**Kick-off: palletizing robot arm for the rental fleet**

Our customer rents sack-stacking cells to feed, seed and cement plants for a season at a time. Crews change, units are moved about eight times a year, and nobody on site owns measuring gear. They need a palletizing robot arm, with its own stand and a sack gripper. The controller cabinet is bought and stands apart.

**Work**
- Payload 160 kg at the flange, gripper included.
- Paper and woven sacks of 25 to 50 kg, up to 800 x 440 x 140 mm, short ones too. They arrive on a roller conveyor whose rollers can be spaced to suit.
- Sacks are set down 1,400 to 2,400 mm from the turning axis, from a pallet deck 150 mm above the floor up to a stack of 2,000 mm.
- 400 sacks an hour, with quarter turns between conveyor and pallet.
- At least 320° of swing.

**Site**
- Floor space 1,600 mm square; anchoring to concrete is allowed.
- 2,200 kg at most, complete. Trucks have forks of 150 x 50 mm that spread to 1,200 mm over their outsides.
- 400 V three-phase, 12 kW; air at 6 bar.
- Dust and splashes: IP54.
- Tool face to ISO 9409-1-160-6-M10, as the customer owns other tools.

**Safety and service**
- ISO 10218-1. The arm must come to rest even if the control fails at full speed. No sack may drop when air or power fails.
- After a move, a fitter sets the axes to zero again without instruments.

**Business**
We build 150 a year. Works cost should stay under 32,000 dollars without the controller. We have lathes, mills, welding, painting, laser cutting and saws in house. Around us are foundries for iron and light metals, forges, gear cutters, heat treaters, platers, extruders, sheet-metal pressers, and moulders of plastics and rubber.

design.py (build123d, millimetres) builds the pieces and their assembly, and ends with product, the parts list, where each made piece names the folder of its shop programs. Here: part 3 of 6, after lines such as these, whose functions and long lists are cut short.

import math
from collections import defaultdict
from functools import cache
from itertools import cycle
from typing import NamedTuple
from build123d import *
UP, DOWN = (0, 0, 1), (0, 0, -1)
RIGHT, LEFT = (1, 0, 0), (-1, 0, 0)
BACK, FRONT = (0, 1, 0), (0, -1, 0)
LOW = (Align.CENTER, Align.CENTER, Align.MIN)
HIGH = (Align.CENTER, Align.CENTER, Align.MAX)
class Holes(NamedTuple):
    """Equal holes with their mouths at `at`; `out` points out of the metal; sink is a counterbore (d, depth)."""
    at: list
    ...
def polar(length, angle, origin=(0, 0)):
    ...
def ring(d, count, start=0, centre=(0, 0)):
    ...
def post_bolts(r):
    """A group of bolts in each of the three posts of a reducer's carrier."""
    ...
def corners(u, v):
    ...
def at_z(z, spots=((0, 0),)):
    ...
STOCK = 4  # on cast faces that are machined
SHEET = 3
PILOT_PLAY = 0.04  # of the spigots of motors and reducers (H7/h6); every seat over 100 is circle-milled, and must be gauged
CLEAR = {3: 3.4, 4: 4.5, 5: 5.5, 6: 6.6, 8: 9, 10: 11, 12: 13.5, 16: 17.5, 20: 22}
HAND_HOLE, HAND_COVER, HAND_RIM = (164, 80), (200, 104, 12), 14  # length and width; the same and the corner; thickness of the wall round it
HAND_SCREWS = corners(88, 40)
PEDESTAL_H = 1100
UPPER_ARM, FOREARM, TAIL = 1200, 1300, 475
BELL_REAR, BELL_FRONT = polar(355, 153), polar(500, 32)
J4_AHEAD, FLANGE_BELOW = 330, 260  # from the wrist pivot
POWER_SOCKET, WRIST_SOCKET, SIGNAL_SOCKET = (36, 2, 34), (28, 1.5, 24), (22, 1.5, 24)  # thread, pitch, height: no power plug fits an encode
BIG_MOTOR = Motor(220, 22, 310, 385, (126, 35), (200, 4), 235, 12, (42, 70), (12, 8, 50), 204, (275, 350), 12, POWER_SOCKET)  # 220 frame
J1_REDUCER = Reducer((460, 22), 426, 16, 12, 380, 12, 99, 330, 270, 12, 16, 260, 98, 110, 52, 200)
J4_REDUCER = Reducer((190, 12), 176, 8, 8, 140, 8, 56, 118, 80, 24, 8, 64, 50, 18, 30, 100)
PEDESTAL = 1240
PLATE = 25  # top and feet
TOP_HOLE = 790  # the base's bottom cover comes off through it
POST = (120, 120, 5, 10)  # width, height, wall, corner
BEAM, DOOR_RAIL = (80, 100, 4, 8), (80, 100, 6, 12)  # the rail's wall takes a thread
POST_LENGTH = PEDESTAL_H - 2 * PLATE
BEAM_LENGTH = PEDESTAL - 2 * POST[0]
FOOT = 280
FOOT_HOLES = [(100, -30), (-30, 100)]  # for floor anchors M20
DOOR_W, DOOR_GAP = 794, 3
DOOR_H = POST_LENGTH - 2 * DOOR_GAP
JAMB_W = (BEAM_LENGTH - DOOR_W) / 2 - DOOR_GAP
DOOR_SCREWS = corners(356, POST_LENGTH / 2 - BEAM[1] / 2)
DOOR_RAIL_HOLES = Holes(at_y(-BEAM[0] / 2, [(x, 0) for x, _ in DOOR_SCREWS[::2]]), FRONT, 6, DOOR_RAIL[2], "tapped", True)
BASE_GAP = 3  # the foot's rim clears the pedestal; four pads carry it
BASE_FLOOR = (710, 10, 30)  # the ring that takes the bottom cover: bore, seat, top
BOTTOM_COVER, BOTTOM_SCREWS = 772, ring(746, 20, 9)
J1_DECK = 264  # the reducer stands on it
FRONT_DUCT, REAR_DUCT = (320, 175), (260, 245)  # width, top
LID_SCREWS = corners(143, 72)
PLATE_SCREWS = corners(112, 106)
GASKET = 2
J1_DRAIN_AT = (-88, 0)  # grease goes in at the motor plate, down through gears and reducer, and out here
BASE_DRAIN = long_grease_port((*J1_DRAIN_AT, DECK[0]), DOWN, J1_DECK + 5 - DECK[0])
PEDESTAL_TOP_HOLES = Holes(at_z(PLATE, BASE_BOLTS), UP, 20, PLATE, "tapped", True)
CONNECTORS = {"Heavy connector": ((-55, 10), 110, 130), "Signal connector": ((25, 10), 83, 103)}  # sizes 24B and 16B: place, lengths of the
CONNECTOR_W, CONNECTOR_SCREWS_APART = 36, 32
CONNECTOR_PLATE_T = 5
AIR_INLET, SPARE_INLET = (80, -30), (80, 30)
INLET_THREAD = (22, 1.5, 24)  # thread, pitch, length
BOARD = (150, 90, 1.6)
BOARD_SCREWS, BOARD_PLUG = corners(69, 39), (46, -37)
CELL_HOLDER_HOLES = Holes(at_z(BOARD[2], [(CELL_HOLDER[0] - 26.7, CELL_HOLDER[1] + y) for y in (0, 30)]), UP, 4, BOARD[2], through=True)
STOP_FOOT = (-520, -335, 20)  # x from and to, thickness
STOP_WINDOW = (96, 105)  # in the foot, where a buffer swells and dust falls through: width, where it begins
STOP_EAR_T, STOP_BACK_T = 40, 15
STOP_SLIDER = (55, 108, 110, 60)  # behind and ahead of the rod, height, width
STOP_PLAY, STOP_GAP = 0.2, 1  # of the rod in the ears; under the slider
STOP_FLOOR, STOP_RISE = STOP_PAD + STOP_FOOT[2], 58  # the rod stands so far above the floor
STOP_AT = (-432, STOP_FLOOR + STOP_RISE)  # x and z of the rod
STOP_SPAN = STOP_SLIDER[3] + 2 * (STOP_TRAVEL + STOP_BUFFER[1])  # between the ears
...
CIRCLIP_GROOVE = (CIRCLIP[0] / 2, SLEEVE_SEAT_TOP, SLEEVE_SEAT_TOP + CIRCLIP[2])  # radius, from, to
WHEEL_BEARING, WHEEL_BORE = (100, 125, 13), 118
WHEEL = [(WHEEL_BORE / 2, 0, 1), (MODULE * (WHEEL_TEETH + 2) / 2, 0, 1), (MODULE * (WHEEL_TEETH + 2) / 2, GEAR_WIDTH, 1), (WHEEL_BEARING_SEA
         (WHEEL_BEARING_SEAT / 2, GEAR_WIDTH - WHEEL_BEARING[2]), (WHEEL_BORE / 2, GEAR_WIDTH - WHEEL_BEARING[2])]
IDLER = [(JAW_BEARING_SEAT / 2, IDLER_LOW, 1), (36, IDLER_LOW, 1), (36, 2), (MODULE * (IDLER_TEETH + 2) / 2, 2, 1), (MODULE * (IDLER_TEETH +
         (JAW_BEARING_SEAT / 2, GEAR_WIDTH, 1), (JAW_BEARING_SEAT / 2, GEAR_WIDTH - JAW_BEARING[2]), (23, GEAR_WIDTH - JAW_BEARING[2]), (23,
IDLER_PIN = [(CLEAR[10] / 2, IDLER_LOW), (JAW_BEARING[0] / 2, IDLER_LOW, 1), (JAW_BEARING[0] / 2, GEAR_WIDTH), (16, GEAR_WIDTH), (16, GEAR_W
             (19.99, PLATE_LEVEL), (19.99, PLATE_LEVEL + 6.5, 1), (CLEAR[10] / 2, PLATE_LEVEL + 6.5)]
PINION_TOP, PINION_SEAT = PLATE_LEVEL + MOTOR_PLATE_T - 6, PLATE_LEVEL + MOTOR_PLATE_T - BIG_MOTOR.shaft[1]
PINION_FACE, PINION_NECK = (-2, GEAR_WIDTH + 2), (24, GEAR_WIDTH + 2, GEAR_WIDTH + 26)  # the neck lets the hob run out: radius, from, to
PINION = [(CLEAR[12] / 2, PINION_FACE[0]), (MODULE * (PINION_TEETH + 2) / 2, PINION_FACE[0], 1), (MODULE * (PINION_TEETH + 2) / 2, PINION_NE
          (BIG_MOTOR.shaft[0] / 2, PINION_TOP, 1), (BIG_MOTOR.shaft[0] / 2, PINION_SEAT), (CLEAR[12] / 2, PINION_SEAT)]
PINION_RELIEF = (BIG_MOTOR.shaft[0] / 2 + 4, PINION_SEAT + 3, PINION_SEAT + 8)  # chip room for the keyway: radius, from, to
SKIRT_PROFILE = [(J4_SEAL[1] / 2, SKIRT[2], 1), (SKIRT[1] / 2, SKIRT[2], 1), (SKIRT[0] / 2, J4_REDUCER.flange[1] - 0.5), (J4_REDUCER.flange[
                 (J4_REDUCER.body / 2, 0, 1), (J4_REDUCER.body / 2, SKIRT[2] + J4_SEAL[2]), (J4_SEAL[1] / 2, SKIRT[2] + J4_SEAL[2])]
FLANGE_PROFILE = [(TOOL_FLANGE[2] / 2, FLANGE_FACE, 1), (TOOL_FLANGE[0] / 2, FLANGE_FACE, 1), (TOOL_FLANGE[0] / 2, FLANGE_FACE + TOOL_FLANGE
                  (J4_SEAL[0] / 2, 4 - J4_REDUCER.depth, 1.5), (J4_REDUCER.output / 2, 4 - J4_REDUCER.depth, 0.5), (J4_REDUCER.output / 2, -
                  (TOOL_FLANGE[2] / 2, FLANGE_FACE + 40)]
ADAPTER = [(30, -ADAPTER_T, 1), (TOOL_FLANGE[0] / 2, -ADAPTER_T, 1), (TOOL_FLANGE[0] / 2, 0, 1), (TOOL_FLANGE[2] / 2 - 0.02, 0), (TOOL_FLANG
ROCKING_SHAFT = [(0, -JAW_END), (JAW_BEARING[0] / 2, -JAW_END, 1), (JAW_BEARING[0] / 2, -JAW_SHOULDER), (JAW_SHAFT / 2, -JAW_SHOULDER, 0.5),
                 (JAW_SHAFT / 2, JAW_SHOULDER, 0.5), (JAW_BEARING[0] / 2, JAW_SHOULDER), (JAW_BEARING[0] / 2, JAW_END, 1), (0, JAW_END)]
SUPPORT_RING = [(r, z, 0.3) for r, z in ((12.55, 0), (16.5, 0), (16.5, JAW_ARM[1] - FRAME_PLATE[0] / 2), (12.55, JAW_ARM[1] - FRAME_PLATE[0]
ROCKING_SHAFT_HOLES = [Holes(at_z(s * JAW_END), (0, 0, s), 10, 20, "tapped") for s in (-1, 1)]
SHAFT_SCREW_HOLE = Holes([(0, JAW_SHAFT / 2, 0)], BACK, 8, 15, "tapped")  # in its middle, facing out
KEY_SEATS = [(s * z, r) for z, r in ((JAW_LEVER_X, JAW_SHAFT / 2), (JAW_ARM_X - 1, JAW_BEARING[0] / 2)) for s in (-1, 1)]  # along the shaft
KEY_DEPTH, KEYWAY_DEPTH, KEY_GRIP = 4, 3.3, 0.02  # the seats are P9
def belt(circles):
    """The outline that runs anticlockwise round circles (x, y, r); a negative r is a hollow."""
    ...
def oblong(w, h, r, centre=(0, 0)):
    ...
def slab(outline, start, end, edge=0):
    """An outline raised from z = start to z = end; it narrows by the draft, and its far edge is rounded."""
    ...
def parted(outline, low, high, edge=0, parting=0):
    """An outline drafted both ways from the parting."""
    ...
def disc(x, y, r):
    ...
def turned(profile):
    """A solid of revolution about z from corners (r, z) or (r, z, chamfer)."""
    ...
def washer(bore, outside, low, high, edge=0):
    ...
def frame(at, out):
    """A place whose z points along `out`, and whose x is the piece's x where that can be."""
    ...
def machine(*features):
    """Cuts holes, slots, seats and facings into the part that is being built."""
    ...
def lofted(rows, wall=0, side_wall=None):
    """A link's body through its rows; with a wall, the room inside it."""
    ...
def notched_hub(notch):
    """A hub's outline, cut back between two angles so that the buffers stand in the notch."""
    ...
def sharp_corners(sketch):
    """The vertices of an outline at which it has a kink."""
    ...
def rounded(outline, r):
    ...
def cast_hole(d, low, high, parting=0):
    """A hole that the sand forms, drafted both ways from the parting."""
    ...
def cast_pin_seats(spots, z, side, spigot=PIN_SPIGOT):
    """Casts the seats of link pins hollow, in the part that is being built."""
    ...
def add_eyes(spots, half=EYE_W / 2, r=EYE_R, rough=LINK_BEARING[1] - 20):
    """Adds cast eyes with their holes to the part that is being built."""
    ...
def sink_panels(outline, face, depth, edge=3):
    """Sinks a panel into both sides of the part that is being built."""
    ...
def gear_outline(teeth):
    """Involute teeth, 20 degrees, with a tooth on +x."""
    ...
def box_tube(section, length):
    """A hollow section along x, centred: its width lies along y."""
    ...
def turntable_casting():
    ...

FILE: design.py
TABLE_FEATURES = [TABLE_FLANGE_FACE, TABLE_REDUCER_SEAT, TABLE_SLEEVE_SEAT, TABLE_CIRCLIP_FACE, TABLE_FLANGE_HOLES, TABLE_PAD_FACE, *TABLE_PAD_HOLES, TABLE_PAD_DOWELS, *TABLE_SHOULDER_SEATS, *TABLE_COVER_HOLES,
                  *TABLE_WING_FACES, *TABLE_WING_HOLES, TABLE_ANCHOR_FACE, TABLE_ANCHOR_HOLES, TABLE_ANCHOR_DOWELS, *TABLE_BUFFER_HOLES, *TABLE_DRAINS, WALL_DRAINS, *TABLE_ZERO_HOLES]


def make_turntable():
    with BuildPart() as turntable:
        add(turntable_casting())
        machine(*TABLE_FEATURES)
    return turntable.part

@cache
def cover_outside():
    r, under, top = COVER_FLANGE
    with BuildPart() as part:
        add(slab(disc(0, 0, r), under - STOCK, top, 3))
        add(slab(disc(0, 0, COVER_DISC[0]), top, COVER_DISC[1], 5))
        add(slab(oblong(COVER_PAD[0], COVER_PAD[0], 22), COVER_DISC[1], COVER_PAD[1] + STOCK))
    return part.part


def cover_room():
    """What the core leaves free: the room for the reducer's spur wheels, and the way for the input gear."""
    wide, narrow, under = COVER_SPIGOT_SEAT.rough / 2, COVER_MOTOR_SEAT.rough / 2, COVER_FLANGE[1] - STOCK
    return turned([(0, under - 30), (wide - 1, under - 30), (wide + 1, under), (wide - 1, 55, 5), (96, 55, 4), (95, 76, 5), (narrow + 1, 76), (narrow - 1, COVER_PAD[1] + 25), (0, COVER_PAD[1] + 25)])


COVER_FEATURES = [COVER_SEAT_FACE, COVER_SPIGOT_SEAT, COVER_MOTOR_FACE, COVER_MOTOR_SEAT, COVER_MOTOR_HOLES, COVER_HOLES, COVER_VALVE]


def make_shoulder_cover():
    with BuildPart() as cover:
        add(cover_outside())
        add(cover_room(), mode=Mode.SUBTRACT)
        machine(*COVER_FEATURES, COVER_PORTS)
    return cover.part


@cache
def crank_casting():
    far, parting, near = CRANK_Z
    angle, reach, width, lug_face = CRANK_LUG
    across, length, horn_face = CRANK_HORN
    with BuildPart() as part:
        with BuildSketch(mode=Mode.PRIVATE) as outline:
            add(notched_hub(CRANK_NOTCH))
            add(belt(CRANK_ARM))
            Polygon(*[polar(r, CRANK_NOTCH[0] + a) for r, a in ((0, 0), (2 * HUB_R, 0), (2 * HUB_R, 45))], align=None, mode=Mode.SUBTRACT)  # the arm keeps out of the notch
            Circle(HUB_NOTCH_R)
            fillet(outline.vertices().sort_by_distance((HUB_R, 0, 0))[0], CRANK_ROOT)
            fillet(sharp_corners(outline), 8)
        add(parted(outline.face(), far, near, 5, parting))
        add(parted(oblong(100, width, 10, (reach - 50, 0)).rotate(Axis.Z, angle), lug_face, near, 5, parting))
        for end, way in zip(CRANK_NOTCH, (-1, 1)):
            add(parted(oblong(across, length, 6, (BUFFER_R - 1, way * (length / 2 - 2))).rotate(Axis.Z, end), far + 2, horn_face, 3, parting))
        add(slab(disc(TAIL, 0, CRANK_ARM[0][2] - 7), far + 1, CRANK_PIN_FACE - STOCK, 5))
        add(slab(disc(0, 0, SUPPORT_BEARING[0] / 2 + 8), far + 1, SUPPORT_Z - STOCK, 2))
        cast_pin_seats([(TAIL, 0)], CRANK_PIN_FACE, -1, CRANK_PIN_SPIGOT)
        # a pocket in the hub's far side
        with BuildSketch(mode=Mode.PRIVATE) as pocket:
            with BuildLine(mode=Mode.PRIVATE) as middle:
                CenterArc((0, 0), 173, CRANK_POCKET[0], CRANK_POCKET[1] - CRANK_POCKET[0])
            SlotArc(middle.edge(), 70)
        add(slab(pocket.face(), far - 1, near - 16, 6), mode=Mode.SUBTRACT)
        add(cast_hole(CRANK_FEATURES[0].rough, 0, near + 1, parting), mode=Mode.SUBTRACT)
    return part.part


def make_crank():
    with BuildPart() as crank:
        add(crank_casting())
        machine(*CRANK_FEATURES, *CRANK_INLET)
    return crank.part


def hand_hole_rim(hatch):
    x, y, z, angle = hatch
    return slab(oblong(HAND_COVER[0] + 6, HAND_COVER[1] + 6, HAND_COVER[2] + 3).moved(Location((x, y), angle)), z + HAND_RIM - 2, z - STOCK, 2)


def hand_hole(hatch):
    """It runs on outside the wall, as the core's print."""
    (x, y, z, angle), (length, width) = hatch, HAND_HOLE
    return slab(belt([(*polar(s * (length - width) / 2, angle, (x, y)), width / 2) for s in (-1, 1)]), z + HAND_RIM + 2, z - 30)


def elbow_boss():
    return parted(disc(UPPER_ARM, 0, ELBOW_BOSS_R + 2), ELBOW_FAR - 2 - STOCK, ELBOW_NEAR + STOCK, 8)


@cache
def upper_arm_outside():
    x, y, width, top = UPPER_ARM_LUG
    with BuildPart() as part:
        add(lofted(UPPER_ARM_ROWS))
        add(parted(rounded(notched_hub(UPPER_ARM_NOTCH), 10), -UPPER_ARM_FACE - 2, UPPER_ARM_FACE + 2, 7))
        add(slab(disc(0, 0, UPPER_ARM_BOSS_R), -UPPER_ARM_FACE, -OUTPUT_FACE - 4, 5))
        add(elbow_boss())
        add(slab(oblong(width, width, 8, (x, y)), UPPER_ARM_FACE - 4, top, 3))
        add(slab(belt(NAME_PAD), UPPER_ARM_FACE - 4, UPPER_ARM_FACE + 4, 2))
        add(slab(belt([(1008, -20, 9), (1150, -20, 18)]), UPPER_ARM_ROWS[-1][3] - 4, ELBOW_NEAR - 4, 6))  # rib under the elbow boss
        add(slab(oblong(*LIFTING_PAD[2:4], 8, LIFTING_PAD[:2]), ELBOW_W / 2 + EYE_GAP - 1, LIFTING_PAD[4], 4))
        add(hand_hole_rim(UPPER_ARM_HATCH))
    return part.part


def upper_arm_openings():
    """The harness slot, the gap between the ears, the well for the forearm's tail, and the hand hole."""
    half = ELBOW_W / 2 + EYE_GAP
    return [parted(belt(HUB_SLOT), -22, 26, HUB_SLOT_CORNER), parted(belt(ELBOW_GAP), -half, half, 14), parted(belt(TAIL_WELL), -FORK_FACE - 3, FORK_FACE + 3, 12), hand_hole(UPPER_ARM_HATCH)]


def pad_block():
    """The block under both link pads, with its cross walls, shelves and tunnel."""
    x, y, angle, d, length = PAD_TUNNEL
    with BuildPart() as block:
        with BuildSketch() as walls:
            for line in PAD_WALLS:
                for ends in zip(line, line[1:]):
                    add(belt([(*end, ARM_WALL / 2) for end in ends]))
            fillet(sharp_corners(walls), 8)
        extrude(amount=UPPER_ARM_ROWS[-1][3], both=True)
        start, end, level, thickness, clear = PAD_SHELF
        for side in (-1, 1):
            extrude(oblong(end - start, thickness, 4, ((start + end) / 2, level)).moved(Pos(0, 0, side * clear)), amount=UPPER_ARM_ROWS[-1][3] - clear, dir=(0, 0, side))
        with BuildSketch() as seats:
            Polygon(*[polar(s * (LINK_PAD[1] / 2 + 5), facing + 90, spot) for spot, facing in LINK_PAD_SEATS for s in (-1, 1)], align=None)
            fillet(seats.vertices(), 3)
        extrude(amount=LINK_PAD[0] / 2 + 3, both=True)
        with Locations(frame((x, y, 0), (*polar(1, angle), 0))):
            Cylinder(d / 2, length, mode=Mode.SUBTRACT)
    return block.part


@cache
def upper_arm_room():
    """What the core leaves free: the box, the hub and the openings."""
    rows = [(x, low, high, half - FORK_ROOT.get(x, 0), r) for x, low, high, half, r in UPPER_ARM_ROWS[1:-1]]
    with BuildPart() as room:
        add(lofted([(60, -130, 88, 75, 18), *rows, (UPPER_ARM - 20, -85, 82, 135, 12)], ARM_WALL))
        add(elbow_boss(), mode=Mode.SUBTRACT)
        add(washer(0, 2 * HUB_NOTCH_R - 30, -UPPER_ARM_FACE + 6, UPPER_ARM_FACE - 14, 8))
        with BuildSketch(mode=Mode.PRIVATE) as rim:
            with BuildLine(mode=Mode.PRIVATE) as middle:
                CenterArc((0, 0), HUB_R - 50, UPPER_ARM_NOTCH[1] + 20, 320 - UPPER_ARM_NOTCH[1] + UPPER_ARM_NOTCH[0])
            SlotArc(middle.edge(), 72)
        add(parted(rim.face(), 12 - UPPER_ARM_FACE, UPPER_ARM_FACE - 15, 8))
        add(washer(0, 250, 36, UPPER_ARM_FACE, 6), mode=Mode.SUBTRACT)
        add(upper_arm_openings())
        add(pad_block(), mode=Mode.SUBTRACT)
        Cylinder(UPPER_ARM_FEATURES[2].rough / 2, UPPER_ARM_FACE + 4, align=LOW)
        Cylinder(UPPER_ARM_FEATURES[0].rough / 2, OUTPUT_FACE + 6, align=HIGH)
        with Locations((UPPER_ARM, 0, 6)):
            Cylinder(UPPER_ARM_FEATURES[-1].rough / 2, 2 * ELBOW_NEAR)
    return room.part


def make_upper_arm():
    with BuildPart() as arm:
        add(upper_arm_outside())
        add(upper_arm_room(), mode=Mode.SUBTRACT)
        machine(*UPPER_ARM_FEATURES, *UPPER_ARM_FITTINGS)
    return arm.part


def forearm_bosses():
    return [parted(disc(0, 0, ELBOW_BOSS_R - 2), -ELBOW_W / 2 - 2 - STOCK, ELBOW_W / 2 + 2 + STOCK, 3),
            *[parted(disc(x, y, r), -FORK_FACE - STOCK, FORK_FACE + STOCK, 8) for (x, y), r in zip(FORK_PINS, (TAIL_BOSS_R + 1, WRIST_BOSS_R + 2))]]


@cache
def forearm_outside():
    with BuildPart() as part:
        add(lofted(FOREARM_ROWS))
        sink_panels(belt(FOREARM_PANEL), FOREARM_ROWS[-1][3], PANEL_DEPTH)
        add(forearm_bosses())
        add(slab(disc(*WRIST_LUG), CRANK_PIN_FACE - 1, 76, 3))
        add(hand_hole_rim(FOREARM_HATCH))
    return part.part


def forearm_openings():
    """Both forks, the windows, the harness hole and the hand hole."""
    x, length, width = HARNESS_HOLE
    upper, lower = [belt([(u, v, r + 3) for u, v, r in window]) for window in FOREARM_WINDOWS]
    return [*[parted(belt(gap), -CRANK_PIN_FACE, CRANK_PIN_FACE, corner) for gap, corner in ((TAIL_GAP, 0), (WRIST_GAP, WRIST_GAP_CORNER))], parted(upper, -110, 110), slab(lower, 0, 110),
            parted(oblong(length, 90, 12, (x, -15)), -width / 2, width / 2, 10), hand_hole(FOREARM_HATCH)]


@cache
def forearm_room():
    """What the core leaves free: the box and the openings."""
    with BuildPart() as room:
        add(lofted([(-TAIL + 15, -66, 86, 80, 12), *FOREARM_ROWS[1:-1], (FOREARM - 15, -54, 65, 70, 12)], FOREARM_WALL, FOREARM_WALL + 2))
        add(forearm_bosses(), mode=Mode.SUBTRACT)
        x, length, thickness = FOREARM_STRIKE
        extrude(oblong(length, 2 * thickness, 18, (x, 0)), amount=ELBOW_W / 2, both=True, mode=Mode.SUBTRACT)
        add(forearm_openings())
        for (u, v), rough in zip([(0, 0), *FORK_PINS], (FOREARM_FEATURES[0].rough, FORK_BORE_ROUGH, FORK_BORE_ROUGH)):
            with Locations((u, v)):
                Cylinder(rough / 2, 2 * FORK_FACE + 3 * STOCK)
    return room.part


def make_forearm():
    with BuildPart() as arm:
        add(forearm_outside())
        add(forearm_room(), mode=Mode.SUBTRACT)
        machine(*FOREARM_FEATURES)
    return arm.part


def bow_outline(edges, inset=0, span=None):
    """A link's shank between two edges, each a chain of arcs; with a span (x from and to), a panel that is sunk into it."""
    with BuildSketch() as outline:
        with BuildLine():
            chains = [[[(x, y - side * inset) for x, y in arc] for arc in arcs] for arcs, side in zip(edges, (1, -1))]
            for arc in chains[0] + chains[1]:
                ThreePointArc(*arc)
            Line(chains[0][0][0], chains[1][0][0])
            Line(chains[0][-1][-1], chains[1][-1][-1])
        make_face()
        if span:
            with Locations((sum(span) / 2, 0)):
                Rectangle(span[1] - span[0], UPPER_ARM, mode=Mode.INTERSECT)
            fillet(sharp_corners(outline), 11)
        else:
            with Locations(*LINK_ENDS):
                Circle(EYE_R - 5)
            fillet(sharp_corners(outline), 70)
    return outline.face()


def crowned(start, crown, end):
    """Two arcs from the pins that meet level at the crown."""
    arcs = []
    for x, y in (start, end):
        r = ((x - crown[0]) ** 2 + (crown[1] - y) ** 2) / (2 * (crown[1] - y))
        middle = (x + crown[0]) / 2
        arcs.append([(x, y), (middle, crown[1] - r + math.sqrt(r * r - (middle - crown[0]) ** 2)), crown])
    return [arcs[0], arcs[1][::-1]]


def bowed_link(edges, half, rim, depth, ribs=()):
    ends = [115, *[x + s * LINK_RIB_W / 2 for x in ribs for s in (-1, 1)], UPPER_ARM - 115]
    with BuildPart() as part:
        add(parted(bow_outline(edges), -half, half, 7))
        for span in zip(ends[::2], ends[1::2]):
            sink_panels(bow_outline(edges, rim, span), half, depth, 6)
        add_eyes(LINK_ENDS)
    return part.part


@cache
def drive_link_casting():
    return bowed_link([[[(0, end), (UPPER_ARM / 2, crown), (UPPER_ARM, end)]] for end, crown in DRIVE_BOW[:2]], DRIVE_BOW[2], LINK_RIM, LINK_PANEL_DEPTH, DRIVE_LINK_RIBS)


def make_drive_link():
    with BuildPart() as link:
        add(drive_link_casting())
        machine(*DRIVE_LINK_FEATURES)
    return link.part


@cache
def level_link_casting():
    return bowed_link([crowned((0, low), (LEVEL_CROWN, crown), (UPPER_ARM, high)) for low, crown, high in LEVEL_BOW[:2]], LEVEL_BOW[2], *LEVEL_SECTION)


def make_level_link():
    with BuildPart() as link:
        add(level_link_casting())
        machine(*LEVEL_LINK_FEATURES)
    return link.part


@cache
def front_rod_casting():
    waist, neck, half = ROD
    flank = [(170, -neck - 300, -300), (FOREARM / 2, -waist - 4000, -4000), (FOREARM - 170, -neck - 300, -300)]
    with BuildPart() as part:
        add(parted(belt([(0, 0, EYE_R - 12), *flank, (FOREARM, 0, EYE_R - 12), *[(x, -y, r) for x, y, r in flank[::-1]]]), -half, half, 8))
        for start, end in ROD_PANELS:
            sink_panels(belt([(start + ROD_PANEL_W / 2, 0, ROD_PANEL_W / 2), (end - ROD_PANEL_W / 2, 0, ROD_PANEL_W / 2)]), half, 8, 5)
        reach, depth, side = ROD_SHOULDER
        add(parted(oblong(reach, depth, 6, (reach / 2, 0)), -side, side, 4))
        add_eyes(ROD_ENDS)
    return part.part


def make_front_rod():
    with BuildPart() as rod:
        add(front_rod_casting())
        machine(*ROD_FEATURES)
    return rod.part


@cache
def bell_crank_casting():
    with BuildPart() as part:
        add(parted(belt(BELL_CRANK), -BELL_HALF, BELL_HALF, 7))
        add_eyes([(0, 0)])
        for x, y in (BELL_REAR, BELL_FRONT):
            add(parted(disc(x, y, EYE_R - 6), -BELL_PIN_FACE - STOCK, BELL_PIN_FACE + STOCK, 6))
            add(slab(disc(x, y, EYE_R - 22), -BELL_PIN_FACE - STOCK - 1, -BELL_HALF - 2, 8), mode=Mode.SUBTRACT)
        cast_pin_seats((BELL_REAR, BELL_FRONT), BELL_PIN_FACE, 1)
    return part.part


def make_bell_crank():
    with BuildPart() as bell:
        add(bell_crank_casting())
        machine(*BELL_FEATURES)
    return bell.part


@cache
def anchor_casting():
    with BuildPart() as part:
        add(slab(belt(ANCHOR_OUTLINE), -2, -ANCHOR_T, 5))
        add(slab(belt([(-2, -250, 22), (50, -250, 22), (54, -132, 21), (-2, -132, 22)]), -2, STOCK))
        add(slab(disc(0, 0, ANCHOR_OUTLINE[0][2] - 3), -2, ANCHOR_BOSS + STOCK, 4))
        cast_pin_seats([(0, 0)], ANCHOR_BOSS, 1)
    return part.part


def make_anchor():
    with BuildPart() as anchor:
        add(anchor_casting())
        machine(*ANCHOR_FEATURES)
    return anchor.part


def wrist_tower(inset=0):
    """The wedge under the front rod's pin, with rounded flanks; with an inset, the room inside it. It runs on through the frame."""
    back = WRIST_FRAME_Z[0] - 2 * TOWER_CORNER
    return Solid.make_loft([oblong(x1 - x0 - 2 * inset, z - inset - back, TOWER_CORNER - inset).moved(frame(((x0 + x1) / 2, y, (z - inset + back) / 2), BACK)).outer_wire()
                            for y, x0, x1, z in WRIST_TOWER], ruled=True)


def rooted(member, host):
    """Two members of a casting, with a fillet all round the root."""
    with BuildPart() as part:
        add(host)
        add(member)
        fillet(part.edges(Select.NEW), WRIST_ROOT)
    return part.part


@cache
def wrist_casting():
    outside, inside, rim = BOWL
    upright = frame((J4_AHEAD, 0, 0), BACK)
    far, near = WRIST_FRAME_Z
    seam, foot = BOWL_SEAM[0], outside - BOWL_SEAM[1]
    arm, in_frame = lofted(WRIST_ARM_ROWS), Plane.XY.offset(near - 3)
    bowl = turned([(0, WRIST_SOLE - STOCK), (114, WRIST_SOLE - STOCK), (116, WRIST_SOLE + 2), (foot, WRIST_SOLE + 2, 2), (foot, seam), (outside, seam), (outside, rim, 3), (0, rim)]).moved(upright)
    box = Solid.extrude(belt(WRIST_BOX).moved(Pos(0, 0, -3)), (0, 0, 2 * far))
    members = [rooted(rooted(wrist_tower(), box).split(in_frame), slab(belt(WRIST_FRAME), near, far, 6)), *[rooted(box.split(in_frame), host) for host in (bowl, arm)]]
    with BuildPart() as part:
        for member in members:
            add(member)
        for cell in WRIST_CELLS:
            add(Solid.extrude(belt(cell), (0, 0, far - 1)) - arm - bowl, mode=Mode.SUBTRACT)
        add((Solid.extrude(belt(WRIST_TOWER_POCKET), (0, 0, far - 1)) & wrist_tower(WRIST_WALL)) - bowl, mode=Mode.SUBTRACT)
        add(slab(belt(WRIST_WINDOW), far - 1, near + 1), mode=Mode.SUBTRACT)
        for ends in WRIST_GROOVES:
            add(slab(belt([(x, y, WRIST_GROOVE[0] / 2) for x, y in ends]), near + 1, near - WRIST_GROOVE[1], 2), mode=Mode.SUBTRACT)
        x, y, width, thickness, end = WRIST_LEDGE
        extrude(oblong(width, thickness, 4, (x, y)).moved(Pos(0, 0, end)), amount=far - end + 1, dir=UP)
        add_eyes([(0, 0)], r=WRIST_EYE_R)
        add(slab(disc(*BELL_FRONT, EYE_R - 8), -LEVER_FACE + STOCK, -LEVER_FACE - 62, 6))
        cast_pin_seats([BELL_FRONT], -LEVER_FACE, 1)
        add(slab(disc(*HOSE_PAD[:2], 32), inside - 5, HOSE_PAD[2], 2))
        with Locations(upright):
            add(turned([(0, WRIST_SOLE - 10), (J4_ROOM / 2, WRIST_SOLE - 10), (J4_ROOM / 2, J4_MOTOR_LEVEL + STOCK), (104, J4_MOTOR_LEVEL + STOCK), (106, J4_MOTOR_LEVEL - 2), (inside, J4_MOTOR_LEVEL - 2, 5), (inside, 0), (0, 0)]), mode=Mode.SUBTRACT)
        add(lofted(WRIST_ROOM_ROWS), mode=Mode.SUBTRACT)
        x, length, width = WRIST_INLET
        extrude(oblong(length, width, 18).moved(frame((x, -20, 0), BACK)), amount=EYE_W, dir=BACK, mode=Mode.SUBTRACT)
    return part.part


def make_wrist():
    with BuildPart() as wrist:
        add(wrist_casting())
        machine(*WRIST_FEATURES, *WRIST_VENT)
    return wrist.part


# ================================================================ turned and milled pieces
def make_link_pin():
    return turned(LINK_PIN)


def make_crank_pin():
    return turned(LONG_PIN)


def make_pin_collar():
    return turned(COLLAR)


def make_fork_pin():
    with BuildPart() as pin:
        add(turned(FORK_PIN))
        machine(FORK_PIN_HOLES)
    return pin.part


def make_fork_cap():
    with BuildPart() as cap:
        add(turned(FORK_CAP))
        machine(FORK_CAP_HOLE)
    return cap.part


def make_elbow_shaft():
    with BuildPart() as shaft:
        add(turned(ELBOW_SHAFT))
        add(washer(2 * ELBOW_RELIEF[0], LOCKNUT[0] + 1, *ELBOW_RELIEF[1:]), mode=Mode.SUBTRACT)
        machine(*ELBOW_SHAFT_HOLES)
    return shaft.part


def make_elbow_sleeve():
    with BuildPart() as sleeve:
        add(turned(ELBOW_SLEEVE))
        machine(ELBOW_SLEEVE_HOLES)
    return sleeve.part


def make_elbow_spacer():
    return turned(ELBOW_SPACER)


def make_elbow_cap():
    with BuildPart() as cap:
        add(turned(ELBOW_CAP))
        machine(ELBOW_CAP_HOLE)
    return cap.part


def make_shaft_washer():
    return turned(SHAFT_WASHER)


def make_cable_sleeve():
    with BuildPart() as sleeve:
        add(turned(CABLE_SLEEVE))
        add(washer(2 * CIRCLIP_GROOVE[0], SLEEVE[2], *CIRCLIP_GROOVE[1:]), mode=Mode.SUBTRACT)
    return sleeve.part

def make_support_ring():
    return turned(SUPPORT_RING)


def make_idler_pin():
    return turned(IDLER_PIN)


def cut_teeth(teeth, low, high):
    """Cuts the gaps between the teeth into the blank that is being built."""
    extrude((disc(0, 0, MODULE * (teeth + 4) / 2) - gear_outline(teeth)).moved(Pos(0, 0, low)), amount=high - low, dir=UP, mode=Mode.SUBTRACT)


def make_centre_wheel():
    with BuildPart() as wheel:
        add(turned(WHEEL))
        machine(WHEEL_HOLES)
        cut_teeth(WHEEL_TEETH, 0, GEAR_WIDTH)
    return wheel.part


def make_idler():
    with BuildPart() as idler:
        add(turned(IDLER))
        cut_teeth(IDLER_TEETH, 0, GEAR_WIDTH)
    return idler.part


def cut_keyway(width, reach, low, high, angle=0):
    with Locations(Rot(0, 0, angle) * Pos(reach / 2, 0, low)):
        Box(reach, width, high - low, align=LOW, mode=Mode.SUBTRACT)


def make_pinion():
    with BuildPart() as pinion:
        add(turned(PINION))
        add(washer(2 * PINION_NECK[0], 2 * COLLAR_R + 2, *PINION_NECK[1:]), mode=Mode.SUBTRACT)
        add(washer(0, 2 * PINION_RELIEF[0], *PINION_RELIEF[1:]), mode=Mode.SUBTRACT)
        cut_teeth(PINION_TEETH, *PINION_FACE)
        cut_keyway(BIG_MOTOR.key[0], BIG_MOTOR.shaft[0] / 2 + KEYWAY_DEPTH, PINION_RELIEF[2], PINION_TOP)
    return pinion.part


def motor_plate_outline():
    return oblong(*PAD_SIZE, 12, PAD_MIDDLE)


def make_motor_plate():
    with BuildPart() as plate:
        extrude(motor_plate_outline(), amount=MOTOR_PLATE_T, dir=UP)
        machine(MOTOR_PLATE_SEAT, MOTOR_PLATE_MOTOR_HOLES, MOTOR_PLATE_HOLES, MOTOR_PLATE_NIPPLE, MOTOR_PLATE_VENT, MOTOR_PLATE_PIN_SEAT, MOTOR_PLATE_PIN_HOLE, *MOTOR_PLATE_DOWELS)
    return plate.part


def make_wrist_skirt():
    with BuildPart() as skirt:
        add(turned(SKIRT_PROFILE))
        machine(SKIRT_HOLES, SKIRT_NIPPLE, SKIRT_DRAIN, SKIRT_ZERO_HOLE)
    return skirt.part


def make_tool_flange():
    with BuildPart() as flange:
        add(turned(FLANGE_PROFILE))
        machine(*FLANGE_FEATURES, FLANGE_ZERO_HOLE)
    return flange.part


def make_adapter():
    with BuildPart() as adapter:
        add(turned(ADAPTER))
        machine(*ADAPTER_FEATURES)
    return adapter.part


def make_rocking_shaft():
    with BuildPart() as shaft:
        add(turned(ROCKING_SHAFT))
        machine(*ROCKING_SHAFT_HOLES, SHAFT_SCREW_HOLE)
        for z, r in KEY_SEATS:
            with BuildSketch(Plane.YZ.offset(r - KEY_DEPTH)):
                with Locations((0, z)):
                    SlotOverall(KEY[2], KEY[0] - KEY_GRIP, rotation=90)
            extrude(amount=KEY_DEPTH, mode=Mode.SUBTRACT)
    return shaft.part


def block_outline():
    half = BLOCK[1] / 2
    return belt([(0, BLOCK_TOP - BLOCK[2] + half, half), *[(s * (half - 4), BLOCK_TOP - 4, 4) for s in (1, -1)]])


def make_bearing_block():
    with BuildPart() as block:
        extrude(block_outline(), amount=BLOCK[0], dir=UP)
        machine(*BLOCK_FEATURES)
    return block.part


def make_rod_post():
    with BuildPart() as post:
        Box(*ROD_POST, align=LOW)
        machine(*ROD_POST_FEATURES)
    return post.part


def stop_block(rear, front, low, thickness, seat):
    """A length of flat bar with its bore; the origin is on the rod."""
    with BuildPart() as block:
        with Locations((rear, low)):
            Box(front - rear, STOP_SLIDER[2], thickness, align=(Align.MIN, Align.MIN, Align.CENTER))
        machine(seat)
    return block.part


def make_stop_slider():
    return stop_block(-STOP_SLIDER[0], STOP_SLIDER[1], STOP_GAP - STOP_RISE, STOP_SLIDER[3], STOP_SLIDER_SEAT)


def make_stop_ear():
    return stop_block(STOP_FOOT[0] - STOP_AT[0], STOP_FOOT[1] - STOP_AT[0], -STOP_RISE, STOP_EAR_T, STOP_EAR_SEAT)


def make_stop_rod():
    with BuildPart() as rod:
        add(turned(STOP_ROD))
        machine(*STOP_ROD_HOLES)
    return rod.part


def make_stop_sleeve():
    return turned(STOP_SLEEVE_PROFILE)


def jaw_arm_outline():
    foot = TINE_BAR_Z - TINE_BAR[2] / 2
    with BuildSketch() as outline:
        add(belt([(0, 0, JAW_ARM_HUB), (0, *JAW_ARM_TAIL)]))
        Rectangle(2 * JAW_ARM_HALF, -foot, align=(Align.CENTER, Align.MAX))
        fillet([v for v in sharp_corners(outline) if v.Y > foot + 1], 20)
        fillet(sharp_corners(outline), 3)
    return outline.face()


def make_jaw_arm():
    with BuildPart() as arm:
        extrude(jaw_arm_outline(), amount=JAW_ARM[0], dir=UP)
        machine(*JAW_ARM_FEATURES)
        cut_keyway(KEY[0], JAW_BEARING[0] / 2 + KEYWAY_DEPTH, 0, JAW_ARM[0], 90)
    return arm.part


# ================================================================ plates: each has its flat, which the laser cuts
def plate(flat, thickness, *features):
    with BuildPart() as part:
        extrude(flat, amount=thickness, dir=UP)
        machine(*features)
    return part.part


def pierced(w, h, corner, spots=(), d=0):
    """A rectangle with equal holes."""
    with BuildSketch() as flat:
        RectangleRounded(w, h, corner) if corner else Rectangle(w, h)
        if spots:
            with Locations(*spots):
                Circle(d / 2, mode=Mode.SUBTRACT)
    return flat.face()


def pedestal_top_flat():
    return pierced(PEDESTAL, PEDESTAL, POST[3], [(0, 0)], TOP_HOLE)


def make_pedestal_top():
    return plate(pedestal_top_flat(), PLATE, PEDESTAL_TOP_HOLES)


def pedestal_foot_flat():
    return pierced(FOOT, FOOT, 15, FOOT_HOLES, PLATE)


def make_pedestal_foot():
    return plate(pedestal_foot_flat(), PLATE)


def wall_flat():
    return pierced(BEAM_LENGTH, POST_LENGTH, 0)


def make_wall():
    return plate(wall_flat(), SHEET)


def pocket_wall_flat():
    """A side wall, with a window before each of the pedestal's fork pockets."""
    (width, height, wall, r), (across, level, _) = FORK_TUBE, PEDESTAL_POCKETS
    with BuildSketch() as flat:
        add(wall_flat())
        with Locations(*[(s * across, level - PEDESTAL_H / 2) for s in (-1, 1)]):
            RectangleRounded(width - 2 * wall, height - 2 * wall, r - wall, mode=Mode.SUBTRACT)
    return flat.face()


def make_pocket_wall():
    return plate(pocket_wall_flat(), SHEET)


def jamb_flat():
    return pierced(JAMB_W, POST_LENGTH, 0)


def make_jamb():
    return plate(jamb_flat(), SHEET)


def door_flat():
    return pierced(DOOR_W, DOOR_H, 3, DOOR_SCREWS, 7)


def make_door():
    return plate(door_flat(), SHEET)


def lid_flat():
    return pierced(FRONT_DUCT[0], FRONT_DUCT[1] - BASE_GAP, 4, LID_SCREWS, CLEAR[6])


LID_STANDOFF_HOLES = Holes(at_z(SHEET, BOARD_SCREWS), UP, 4.2, SHEET, through=True)


def make_battery_lid():
    return plate(lid_flat(), SHEET, LID_STANDOFF_HOLES)


def lid_gasket_flat():
    with BuildSketch() as flat:
        add(pierced(FRONT_DUCT[0] - 4, FRONT_DUCT[1] - BASE_GAP - 2, 4, LID_SCREWS, CLEAR[6]))
        RectangleRounded(FRONT_DUCT[0] - 32, FRONT_DUCT[1] - 31, 36, mode=Mode.SUBTRACT)
    return flat.face()


def make_lid_gasket():
    return plate(lid_gasket_flat(), GASKET)


def connector_plate_flat():
    with BuildSketch() as flat:
        add(pierced(REAR_DUCT[0], REAR_DUCT[1] - BASE_GAP, 4, PLATE_SCREWS, CLEAR[6]))
        for spot, length, _ in CONNECTORS.values():
            with Locations(spot):
                RectangleRounded(CONNECTOR_W, length, 2, mode=Mode.SUBTRACT)
        with Locations(AIR_INLET, SPARE_INLET):
            Circle(INLET_THREAD[0] / 2 + 0.25, mode=Mode.SUBTRACT)
    return flat.face()


CONNECTOR_HOLES = Holes(at_z(CONNECTOR_PLATE_T, [(x + u, y + v) for (x, y), _, apart in CONNECTORS.values() for u, v in corners(CONNECTOR_SCREWS_APART / 2, apart / 2)]), UP, 4, CONNECTOR_PLATE_T, "tapped", True)


def make_connector_plate():
    return plate(connector_plate_flat(), CONNECTOR_PLATE_T, CONNECTOR_HOLES)


def plate_gasket_flat():
    with BuildSketch() as flat:
        add(pierced(REAR_DUCT[0] - 4, REAR_DUCT[1] - BASE_GAP - 2, 4, PLATE_SCREWS, CLEAR[6]))
        RectangleRounded(REAR_DUCT[0] - 36, REAR_DUCT[1] - 31, 42, mode=Mode.SUBTRACT)
    return flat.face()


def make_plate_gasket():
    return plate(plate_gasket_flat(), GASKET)


def bottom_cover_flat(bore=0):
    """With a bore, its gasket."""
    with BuildSketch() as flat:
        Circle(BOTTOM_COVER / 2)
        if bore:
            Circle(bore / 2, mode=Mode.SUBTRACT)
        with Locations(*BOTTOM_SCREWS):
            Circle(CLEAR[6] / 2, mode=Mode.SUBTRACT)
    return flat.face()


def make_bottom_cover():
    return plate(bottom_cover_flat(), SHEET)


def make_bottom_gasket():
    return plate(bottom_cover_flat(BASE_FLOOR[0]), GASKET)


def harness_cover_flat():
    with BuildSketch() as flat:
        add(pierced(*HAND_COVER, HAND_SCREWS, CLEAR[6]))
        Circle(CLEAR[8] / 2, mode=Mode.SUBTRACT)
    return flat.face()


def make_harness_cover():
    return plate(harness_cover_flat(), SHEET)


def grommet_flat():
    """It grips each cable in the sleeve's mouth; a slit lets the cable in from the rim."""
    with BuildSketch() as flat:
        Circle((SLEEVE[1] + GROMMET_SQUEEZE) / 2)
        for d, angle in HARNESS.values():
            with Locations(polar(HARNESS_R, angle)):
                Circle(d / 2, mode=Mode.SUBTRACT)
            with Locations(polar(SLEEVE[1] / 2, angle)):
                Rectangle(SLEEVE[1] - 2 * HARNESS_R, GROMMET_SLIT, rotation=angle, mode=Mode.SUBTRACT)
    return flat.face()


def make_harness_grommet():
    return plate(grommet_flat(), GROMMET_T)


def bracket_flat():
    return pierced(FORK_TUBE_LENGTH, BRACKET[0], 5, [(x - FORK_MIDDLE, z - BRACKET[2] - BRACKET[0] / 2) for x, z in BRACKET_SCREWS], CLEAR[16])


def make_pocket_bracket():
    return plate(bracket_flat(), BRACKET[1])


def gusset_flat():
    length, root, tip = GUSSET
    with BuildSketch() as flat:
        Polygon((0, 0), (0, -root), (length, -tip), (length, 0), align=None)
    return flat.face()


def make_gusset():
    return plate(gusset_flat(), BRACKET[1])


def stop_foot_flat():
    (start, end, _), (width, begin) = STOP_FOOT, STOP_WINDOW
    with BuildSketch() as flat:
        add(oblong(end - start, STOP_SPAN + 2 * STOP_EAR_T + 20, 3, ((start + end) / 2, 0)))
        with Locations(*[(STOP_AT[0], s * (begin + STOP_SPAN / 2 - 8) / 2) for s in (-1, 1)]):
            RectangleRounded(width, STOP_SPAN / 2 - 8 - begin, 15, mode=Mode.SUBTRACT)
    return flat.face()


def make_stop_foot():
    return plate(stop_foot_flat(), STOP_FOOT[2], STOP_FOOT_HOLES)


def stop_back_flat():
    return pierced(STOP_SPAN, STOP_SLIDER[2], 0)


def make_stop_back():
    return plate(stop_back_flat(), STOP_BACK_T)


def clamp_ring_flat():
    with BuildSketch() as flat:
        Circle(CLAMP_RING[0] / 2)
        Circle(CLAMP_RING[1] / 2, mode=Mode.SUBTRACT)
    return flat.face()


def make_clamp_ring():
    return plate(clamp_ring_flat(), CLAMP_RING[2], CLAMP_RING_HOLES)


def top_plate_flat():
    return pierced(*TOP_PLATE, 3, [(0, 0)], 2 * ADAPTER[0][0])


def make_top_plate():
    return plate(top_plate_flat(), GRIP_PLATE, *TOP_PLATE_MOUNT, *TOP_PLATE_HOLES)


def end_plate_flat():
    with BuildSketch() as flat:
        Rectangle(TOP_PLATE[1], END_PLATE_H)
        RectangleRounded(*END_WINDOW, 12, mode=Mode.SUBTRACT)
    return flat.face()


def make_end_plate():
    return plate(end_plate_flat(), GRIP_PLATE, *END_PLATE_HOLES)


def frame_plate_flat():
    with BuildSketch() as flat:
        RectangleRounded(*FRAME_PLATE, 4)
        with Locations(*[(0, s * (FRAME_NOTCH[1] + FRAME_PLATE[1] / 2)) for s in (-1, 1)]):
            RectangleRounded(FRAME_NOTCH[0], FRAME_PLATE[1], 12, mode=Mode.SUBTRACT)
        with Locations(*FRAME_WINDOWS):
            RectangleRounded(*FRAME_WINDOW, 15, mode=Mode.SUBTRACT)
    return flat.face()


def make_frame_plate():
    return plate(frame_plate_flat(), GRIP_PLATE, *FRAME_PLATE_HOLES)


def jaw_lever_flat():
    return belt([(0, 0, JAW_LEVER_HUB), (JAW_LEVER[0], 0, JAW_LEVER_EYE)])


def make_jaw_lever():
    with BuildPart() as lever:
        add(plate(jaw_lever_flat(), JAW_LEVER[1], *JAW_LEVER_SEATS, JAW_LEVER_HOLE))
        cut_keyway(KEY[0], JAW_SHAFT / 2 + KEYWAY_DEPTH, 0, JAW_LEVER[1], JAW_SWING / -2)
    return lever.part


def clamp_plate_flat():
    return pierced(*CLAMP_PLATE[:2], 30, GRIPPER_BOLTS, ACCESS_HOLE)


def make_clamp_plate():
    return plate(clamp_plate_flat(), CLAMP_PLATE[2], *CLAMP_PLATE_HOLES)


def make_battery_board():
    return plate(pierced(*BOARD[:2], 0, BOARD_SCREWS, 3.2), BOARD[2], CELL_HOLDER_HOLES)


# ================================================================ sawn and bent pieces
def make_post():
    return box_tube(POST, POST_LENGTH)


def make_beam():
    return box_tube(BEAM, BEAM_LENGTH)


def make_door_rail():
    with BuildPart() as rail:
        add(box_tube(DOOR_RAIL, BEAM_LENGTH))
        machine(DOOR_RAIL_HOLES)
    return rail.part


def make_forklift_pocket():
    return box_tube(FORK_TUBE, FORK_TUBE_LENGTH)


def make_pedestal_pocket():
    return box_tube(FORK_TUBE, PEDESTAL_POCKETS[2])


def bar(size, holes):
    with BuildPart() as part:
        Box(*size)
        machine(*holes)
    return part.part


def make_cross_bar():
    return bar(CROSS_BAR, CROSS_BAR_HOLES)


def make_guide_bar():
    return bar(GUIDE_BAR, GUIDE_BAR_HOLES)


def make_tine_bar():
    return bar(TINE_BAR, TINE_BAR_HOLES)


def make_tine():
    stub, drop, reach = TINE
    with BuildPart() as tine:
        with BuildLine(Plane.YZ) as path:
            FilletPolyline((0, 0), (-stub, 0), (-stub, -drop), (reach - stub, -drop), radius=TINE_BEND)
        with BuildSketch(Plane.XZ):
            Circle(TINE_D / 2)
        sweep(path=path.line)
        chamfer([edge for face in tine.faces().filter_by(GeomType.PLANE) for edge in face.edges()], TINE_CHAMFER)
        machine(TINE_HOLE)
    return tine.part


# ================================================================ bought drives
PLUG_ENGAGED = 14
O_RING_CORD = 3
GROOVE = (4.2, 2.3)  # width, depth


def cut_groove(bore, level, way):
    """An O-ring's groove in the face at `level`, going up (1) or down (-1)."""
    add(washer(bore - 0.6, bore - 0.6 + 2 * GROOVE[0], *sorted((level, level + way * GROOVE[1]))), mode=Mode.SUBTRACT)


def sockets(m):
    """Each socket of a motor with the height at which it stands."""
    return zip((m.power_socket, SIGNAL_SOCKET), m.plugs)


def pilot(d):
    """The radius of a spigot that slides into a seat of diameter d."""
    return (d - PILOT_PLAY) / 2


def motor_zones(m):
    """Radius of the case's bore and of the rotor; where the windings begin and end; the bearings' outside and width."""
    return 0.41 * m.frame, 0.25 * m.frame, m.flange + 0.13 * m.frame, m.finned - 0.15 * m.frame, 2 * m.shaft[0], 0.09 * m.frame


@cache
def motor_frame(m):
    bore, _, start, end, bearing, width = motor_zones(m)
    diagonal = m.bolt_circle - 1.5 * m.bolt - 5
    with BuildPart() as case:
        with BuildSketch():
            RectangleRounded(m.frame, m.frame, 0.09 * m.frame)
            with Locations(*ring(m.bolt_circle, 4, 45)):
                Circle(CLEAR[m.bolt] / 2, mode=Mode.SUBTRACT)
        extrude(amount=m.flange)
        Cylinder(pilot(m.spigot[0]), m.spigot[1], align=HIGH)
        for across, low, high in ((0.95 * m.frame, m.flange, m.finned), (m.frame, m.finned, m.length)):
            with BuildSketch(Plane.XY.offset(low)) as octagon:
                Rectangle(across, across)
                Rectangle(diagonal, diagonal, rotation=45, mode=Mode.INTERSECT)
                fillet(octagon.vertices(), 0.07 * m.frame)
            extrude(amount=high - low)
        with Locations((0, 0, m.length)):
            Cylinder(m.cap[0] / 2, m.cap[1], align=LOW)
        fillet(case.edges().group_by(Axis.Z)[-1], 5)
        add(slab(oblong(0.45 * m.cap[0], 0.3 * m.frame, 6, (0, -0.34 * m.frame)), m.length - 1, m.length + 0.8 * m.cap[1], 3))  # the cap's neck, over the encoder's leads
        with Locations(*at_z(m.length, ring(m.cap[0] + 14, 4, 45))):
            Cylinder(4, 4, align=LOW)  # heads of the cap's screws
        with Locations(*[Rot(0, 0, a) * Pos(0.475 * m.frame, k * 0.06 * m.frame, m.flange + 8) for a in range(-45, 270, 45) for k in range(-2, 3)]):
            Box(0.05 * m.frame, 0.03 * m.frame, m.finned - m.flange - 16, align=LOW, mode=Mode.SUBTRACT)  # cooling grooves
        for (thread, _, height), level in sockets(m):
            with Locations(frame((0, -0.46 * m.frame, level), FRONT)):
                Box(thread + 12, thread + 12, 0.04 * m.frame + 6, align=LOW)
                Cylinder(thread / 2, 0.04 * m.frame + height, align=LOW)
        cut_groove(m.o_ring, 0, 1)
        add(turned([(0, -m.spigot[1]), (m.shaft[0] / 2 + 0.5, -m.spigot[1]), (m.shaft[0] / 2 + 0.5, 4), (bearing / 2, 4), (bearing / 2, 4 + width), (bore - 8, 4 + width), (bore - 8, start), (bore, start), (bore, end),
                    (bearing / 2, end), (bearing / 2, m.finned), (bore, m.finned), (bore, m.length - 8), (m.cap[0] / 2 - 6, m.length - 8), (m.cap[0] / 2 - 6, m.length + m.cap[1] - 5), (0, m.length + m.cap[1] - 5)]), mode=Mode.SUBTRACT)
    return case.part


def motor_stator(m):
    bore, rotor, start, end, _, _ = motor_zones(m)
    return turned([(rotor + 6, start), (bore, start), (bore, end), (rotor + 6, end), (rotor + 6, end - 15), (rotor + 1, end - 15), (rotor + 1, start + 15), (rotor + 6, start + 15)])


def motor_rotor(m):
    _, r, start, end, _, _ = motor_zones(m)
    shaft, length = m.shaft[0] / 2, m.shaft[1]
    with BuildPart() as rotor:
        add(turned([(0, -length), (shaft, -length, 1), (shaft, start + 15), (r, start + 15), (r, end - 15), (shaft, end - 15), (shaft, m.length - 10), (6, m.length - 10), (6, m.length + 8), (0, m.length + 8)]))
        with BuildSketch(Plane.YZ.offset(shaft + 3 - m.key[1])):
            with Locations((0, key_level(m))):
                SlotOverall(m.key[2], m.key[0] - KEY_GRIP, rotation=90)
        extrude(amount=m.key[1], mode=Mode.SUBTRACT)
        machine(Holes(at_z(-length), DOWN, m.tap, 28))
    return rotor.part


def key_level(m):
    return -m.shaft[1] * 0.87 + m.key[2] / 2


def motor_bearing(m):
    return washer(m.shaft[0] + 0.06, motor_zones(m)[4], 0, motor_zones(m)[5], 0.5)


def motor_brake(m):
    return washer(m.shaft[0] + 0.2, 1.7 * motor_zones(m)[0], m.finned, m.length - 14, 2)


def motor_encoder(m):
    return washer(12.2, m.cap[0] - 12, m.length - 6, m.length + m.cap[1] - 10)

def reducer_zones(r):
    """Radius of the pin circle and of a pin, outside and inside radius of the main bearings, radius of an eccentric."""
    pins = 0.445 * r.body
    return pins, 0.012 * r.body, pins + 0.012 * r.body, pins - 0.037 * r.body, 0.07 * r.body


def o_ring_bore(r):
    return r.body + 6


def post_outline(r, play=0):
    """One of the three posts that join the carrier's flanges through the discs."""
    with BuildSketch() as post:
        with BuildLine(mode=Mode.PRIVATE) as middle:
            CenterArc((0, 0), r.carrier_circle / 2, 60 - r.carrier_spread, 2 * r.carrier_spread)
        SlotArc(middle.edge(), 1.7 * r.carrier_bolt + 2 * play)
    return post.face()


def reducer_case(r):
    pin_circle, pin, seat, _, _ = reducer_zones(r)
    top, room = r.flange[1] + r.spigot, max(seat, (r.crank_circle + r.wheel) / 2 + 2)
    with BuildPart() as case:
        add(turned([(seat, -0.9 * r.depth), (pilot(r.body), -0.9 * r.depth, 1), (pilot(r.body), 0), (r.flange[0] / 2, 0), (r.flange[0] / 2, r.flange[1]), (pilot(r.body), r.flange[1]), (pilot(r.body), top, 1), (room + 0.1, top),
                    (room + 0.1, 0), (seat, 0), (seat, -0.24 * r.depth), (pin_circle, -0.24 * r.depth), (pin_circle, -0.7 * r.depth), (seat, -0.7 * r.depth)]))
        with Locations((0, 0, -0.47 * r.depth)), PolarLocations(pin_circle, r.pins):
            Cylinder(pin, 0.43 * r.depth)
        machine(Holes(at_z(r.flange[1], ring(r.bolt_circle, r.bolts, 180 / r.bolts)), UP, CLEAR[r.bolt], r.flange[1] - 1, through=True))
        cut_groove(o_ring_bore(r), r.flange[1], -1)
        if r is J4_REDUCER:  # its grease stands in the skirt too
            cut_groove(o_ring_bore(r), 0, 1)
    return case.part


def reducer_carrier(r):
    _, _, _, journal, eccentric = reducer_zones(r)
    hollow = r is J1_REDUCER
    with BuildPart() as carrier:
        add(washer(r.bore, 2 * journal - 0.1, -0.24 * r.depth, 0))
        add(washer(r.bore * hollow, 2 * journal - 0.1, -0.95 * r.depth, -0.7 * r.depth))
        add(turned([(r.bore * hollow / 2, -r.depth), (pilot(r.output), -r.depth, 0.5), (pilot(r.output), -0.92 * r.depth), (r.bore * hollow / 2, -0.92 * r.depth)]))
        for angle in (0, 120, 240):
            extrude(post_outline(r).moved(Location((0, 0, -0.75 * r.depth), angle)), amount=0.55 * r.depth, dir=UP)
        machine(Holes(at_z(0, ring(r.crank_circle, 3)), UP, 1.1 * eccentric, 0.85 * r.depth - 1, through=True))
        bolts = post_bolts(r)
        machine(Holes(at_z(0, bolts), UP, CLEAR[r.carrier_bolt], r.depth, through=True) if r.through_bolted else Holes(at_z(-r.depth, bolts), DOWN, r.carrier_bolt, 2 * r.carrier_bolt))
        if r.through_bolted:
            inlet = polar(*GREASE_WAY[:2])
            machine(CARRIER_DOWEL, Holes(at_z(-r.depth, [inlet]), DOWN, GREASE_WAY[2], 0.3 * r.depth, through=True))
            with Locations(inlet):
                cut_groove(GREASE_WAY[3], -r.depth, 1)
        if hollow:
            machine(Holes(at_z(-r.depth, [J1_DRAIN_AT]), DOWN, BASE_DRAIN[0].d, 0.3 * r.depth, through=True))
        if r.output_o_ring:
            cut_groove(r.output_o_ring, -r.depth, 1)
    return carrier.part


def reducer_bearing(r):
    _, _, seat, journal, _ = reducer_zones(r)
    return washer(2 * journal, 2 * seat, 0, 0.2 * r.depth, 0.5)


def reducer_disc(r):
    """A cycloid disc, with one lobe fewer than the case has pins; it stands clear of them"""
    pin_circle, pin, _, _, eccentric = reducer_zones(r)
    lobes, mean = r.pins - 1, pin_circle - 1.5 * pin - 0.3
    with BuildPart() as part:
        with BuildSketch():
            with BuildLine():
                for k in range(2 * lobes):
                    ThreePointArc(polar(mean, 180 * k / lobes), polar(mean + (-1) ** k * pin / 2, 180 * (k + 0.5) / lobes), polar(mean, 180 * (k + 1) / lobes))
            make_face()
            Circle(r.bore / 2, mode=Mode.SUBTRACT)
            with Locations(*ring(r.crank_circle, 3)):
                Circle(eccentric, mode=Mode.SUBTRACT)
            for angle in (0, 120, 240):
                add(post_outline(r, pin / 2).rotate(Axis.Z, angle), mode=Mode.SUBTRACT)
        extrude(amount=0.2 * r.depth)
    return part.part


def reducer_crankshaft(r):
    eccentric = reducer_zones(r)[4]
    journal, top = 0.55 * eccentric, 0.8 * r.flange[1]
    return turned([(0, -0.85 * r.depth), (journal, -0.85 * r.depth), (journal, -0.68 * r.depth), (eccentric, -0.68 * r.depth), (eccentric, -0.26 * r.depth), (journal, -0.26 * r.depth),
                   (journal, 3), (r.wheel / 2, 3), (r.wheel / 2, top), (0, top)])


def input_gear(r, m, motor_level):
    """A reducer's input gear with the keyed hub that the motor's shaft enters."""
    gear, hub, top = (r.crank_circle - r.wheel) / 2 - 0.3, 60 if m is BIG_MOTOR else 32, motor_level - m.spigot[1] - 2
    seat, screw = motor_level - m.shaft[1], CLEAR[m.tap] / 2
    with BuildPart() as part:
        add(turned([(screw, 2), (gear, 2), (gear, 0.88 * r.flange[1]), (hub / 2, 0.88 * r.flange[1]), (hub / 2, top, 1), (m.shaft[0] / 2, top, 0.5), (m.shaft[0] / 2, seat), (screw, seat)]))
        cut_keyway(m.key[0], m.shaft[0] / 2 + KEYWAY_DEPTH, seat, top)
    return part.part


def make_centre_gear():
    """The hollow input gear of the J1 reducer; the centre wheel is bolted on it."""
    gear, top = (J1_REDUCER.crank_circle - J1_REDUCER.wheel) / 2 - 0.3, GEAR_LEVEL - J1_DECK - J1_REDUCER.depth
    with BuildPart() as part:
        add(turned([(52, 1), (gear, 1), (gear, 20), (64, 20), (64, top - 24), (85, top - 24), (85, top), (WHEEL_BORE / 2, top), (WHEEL_BORE / 2, top + 6, 1), (52, top + 6)]))
        machine(Holes(at_z(top, WHEEL_SCREWS), UP, 8, 24, through=True))
    return part.part


def plug(socket, length, angled=False):
    """A circular plug; its coupling nut is screwed on the socket, which enters from -z."""
    d = socket[0]
    with BuildPart() as part:
        shell = [(0.42 * d, length), (0, length)] if angled else [(0.5 * d, 0.7 * length), (0.6 * d, 0.7 * length), (0.6 * d, 0.8 * length), (0.3 * d, length), (0, length)]
        add(turned([(0, 0), (d / 2, 0), (d / 2, -PLUG_ENGAGED), (0.62 * d, -PLUG_ENGAGED, 1), (0.62 * d, 8, 1), (0.5 * d, 8), *shell]))
        if angled:
            with Locations(frame((0, 0, length - 0.45 * d), BACK)):
                Cylinder(0.36 * d, 1.3 * d, align=LOW)
    return part.part


PLUGS = {"Power plug": (POWER_SOCKET, 100), "Encoder plug": (SIGNAL_SOCKET, 62), "Angled power plug": (POWER_SOCKET, 48, True), "Angled signal plug": (SIGNAL_SOCKET, 34, True),
         "Wrist power plug": (WRIST_SOCKET, 38, True)}


# ================================================================ bought pneumatics and electrics
PISTON = 20


def cylinder_room(stroke, start):
    return start, start + PISTON + stroke


def make_jaw_cylinder_barrel():
    outside, bore, length, rod, rear = CYLINDER
    start, end = cylinder_room(JAW_STROKE, 16 - rear)
    front = length - rear
    with BuildPart() as barrel:
        add(turned([(0, -rear), (outside / 2, -rear, 3), (outside / 2, 20), (bore / 2 + 4, 20), (bore / 2 + 4, front - 36), (outside / 2, front - 36), (outside / 2, front, 3), (rod / 2 + 0.05, front), (rod / 2 + 0.05, end),
                    (bore / 2, end), (bore / 2, start), (0, start)]))
        for side in (-1, 1):
            with Locations(frame((side * (bore / 2 + 2), 0, 0), (side, 0, 0))):
                Cylinder(15, JAW_LEVER[2] - bore / 2 - 2.3, align=LOW)
                Cylinder(TRUNNION_D / 2 - 0.02, JAW_LEVER[2] + JAW_LEVER[1] - bore / 2 - 2, align=LOW)
        with Locations(*[frame((0, outside / 2 - 3, z), BACK) for z in JAW_PORTS]):
            Cylinder(9, 22, align=LOW)  # push-in ports
    return barrel.part


def make_jaw_cylinder_rod():
    _, bore, _, rod, rear = CYLINDER
    end = cylinder_room(JAW_STROKE, 16 - rear)[1]
    with BuildPart() as part:
        add(turned([(0, end - PISTON), (bore / 2 - 0.05, end - PISTON), (bore / 2 - 0.05, end), (rod / 2, end), (rod / 2, ROD_REACH - 34), (8, ROD_REACH - 34), (8, ROD_REACH - 10), (0, ROD_REACH - 10)]))
        with Locations(frame((0, 0, ROD_REACH), RIGHT)):
            Cylinder(17, ROD_PIN[1] - 1)
            Cylinder(ROD_PIN[0] / 2 + 0.03, ROD_PIN[1], mode=Mode.SUBTRACT)
    return part.part


def make_clamp_cylinder_barrel():
    """It hangs from the frame by its stud: z = 0 is the frame's underside."""
    outside, bore, length, rod = CLAMP_CYLINDER
    low, high = cylinder_room(CLAMP_STROKE, 18 - length)
    with BuildPart() as barrel:
        add(turned([(rod / 2 + 0.05, -length), (outside / 2, -length, 2), (outside / 2, 0, 1), (8, 0), (8, GRIP_PLATE + 12, 1), (0, GRIP_PLATE + 12), (0, high), (bore / 2, high), (bore / 2, low), (rod / 2 + 0.05, low)]))
        with Locations(*[frame((0, outside / 2 - 2, z), BACK) for z in CLAMP_PORTS]):
            Cylinder(6, 16, align=LOW)  # push-in ports
    return barrel.part


def make_clamp_cylinder_rod():
    _, bore, length, rod = CLAMP_CYLINDER
    low, tip = 18 - length, CLAMP_LEVEL - FRAME_UNDER
    return turned([(3, tip), (rod / 2, tip), (rod / 2, low), (bore / 2 - 0.05, low), (bore / 2 - 0.05, low + PISTON), (0, low + PISTON), (0, tip + 16), (3, tip + 16)])


VALVE_BLOCK, JUNCTION_BOX = (50, 80, 118), (50, 74, 100)
JUNCTION_FACE = (VALVE_SCREWS[0][0] - JUNCTION_BOX[0] / 2, FRAME_TOP + END_PLATE_H / 2)  # y of both units' near faces, z of their middles
FILTER, FILTER_PORT = (42, 170), (22, 36)  # d, length; height and reach of its inlet
AIR_VALVE_STUD = 32


def wall_unit(size, slices):
    """A unit that stands on an end plate, with two tapped holes in its foot."""
    with BuildPart() as unit:
        Box(*size, align=LOW)
        fillet(unit.edges().filter_by(Axis.Z), 4)
        for k in range(1, slices):
            with Locations((0, size[1] / 2, k * size[2] / slices)):
                Box(size[0], 20, 1.5, mode=Mode.SUBTRACT)
        machine(Holes(at_z(0, [(0, y) for _, y in VALVE_SCREWS]), DOWN, 6, 14))
    return unit.part
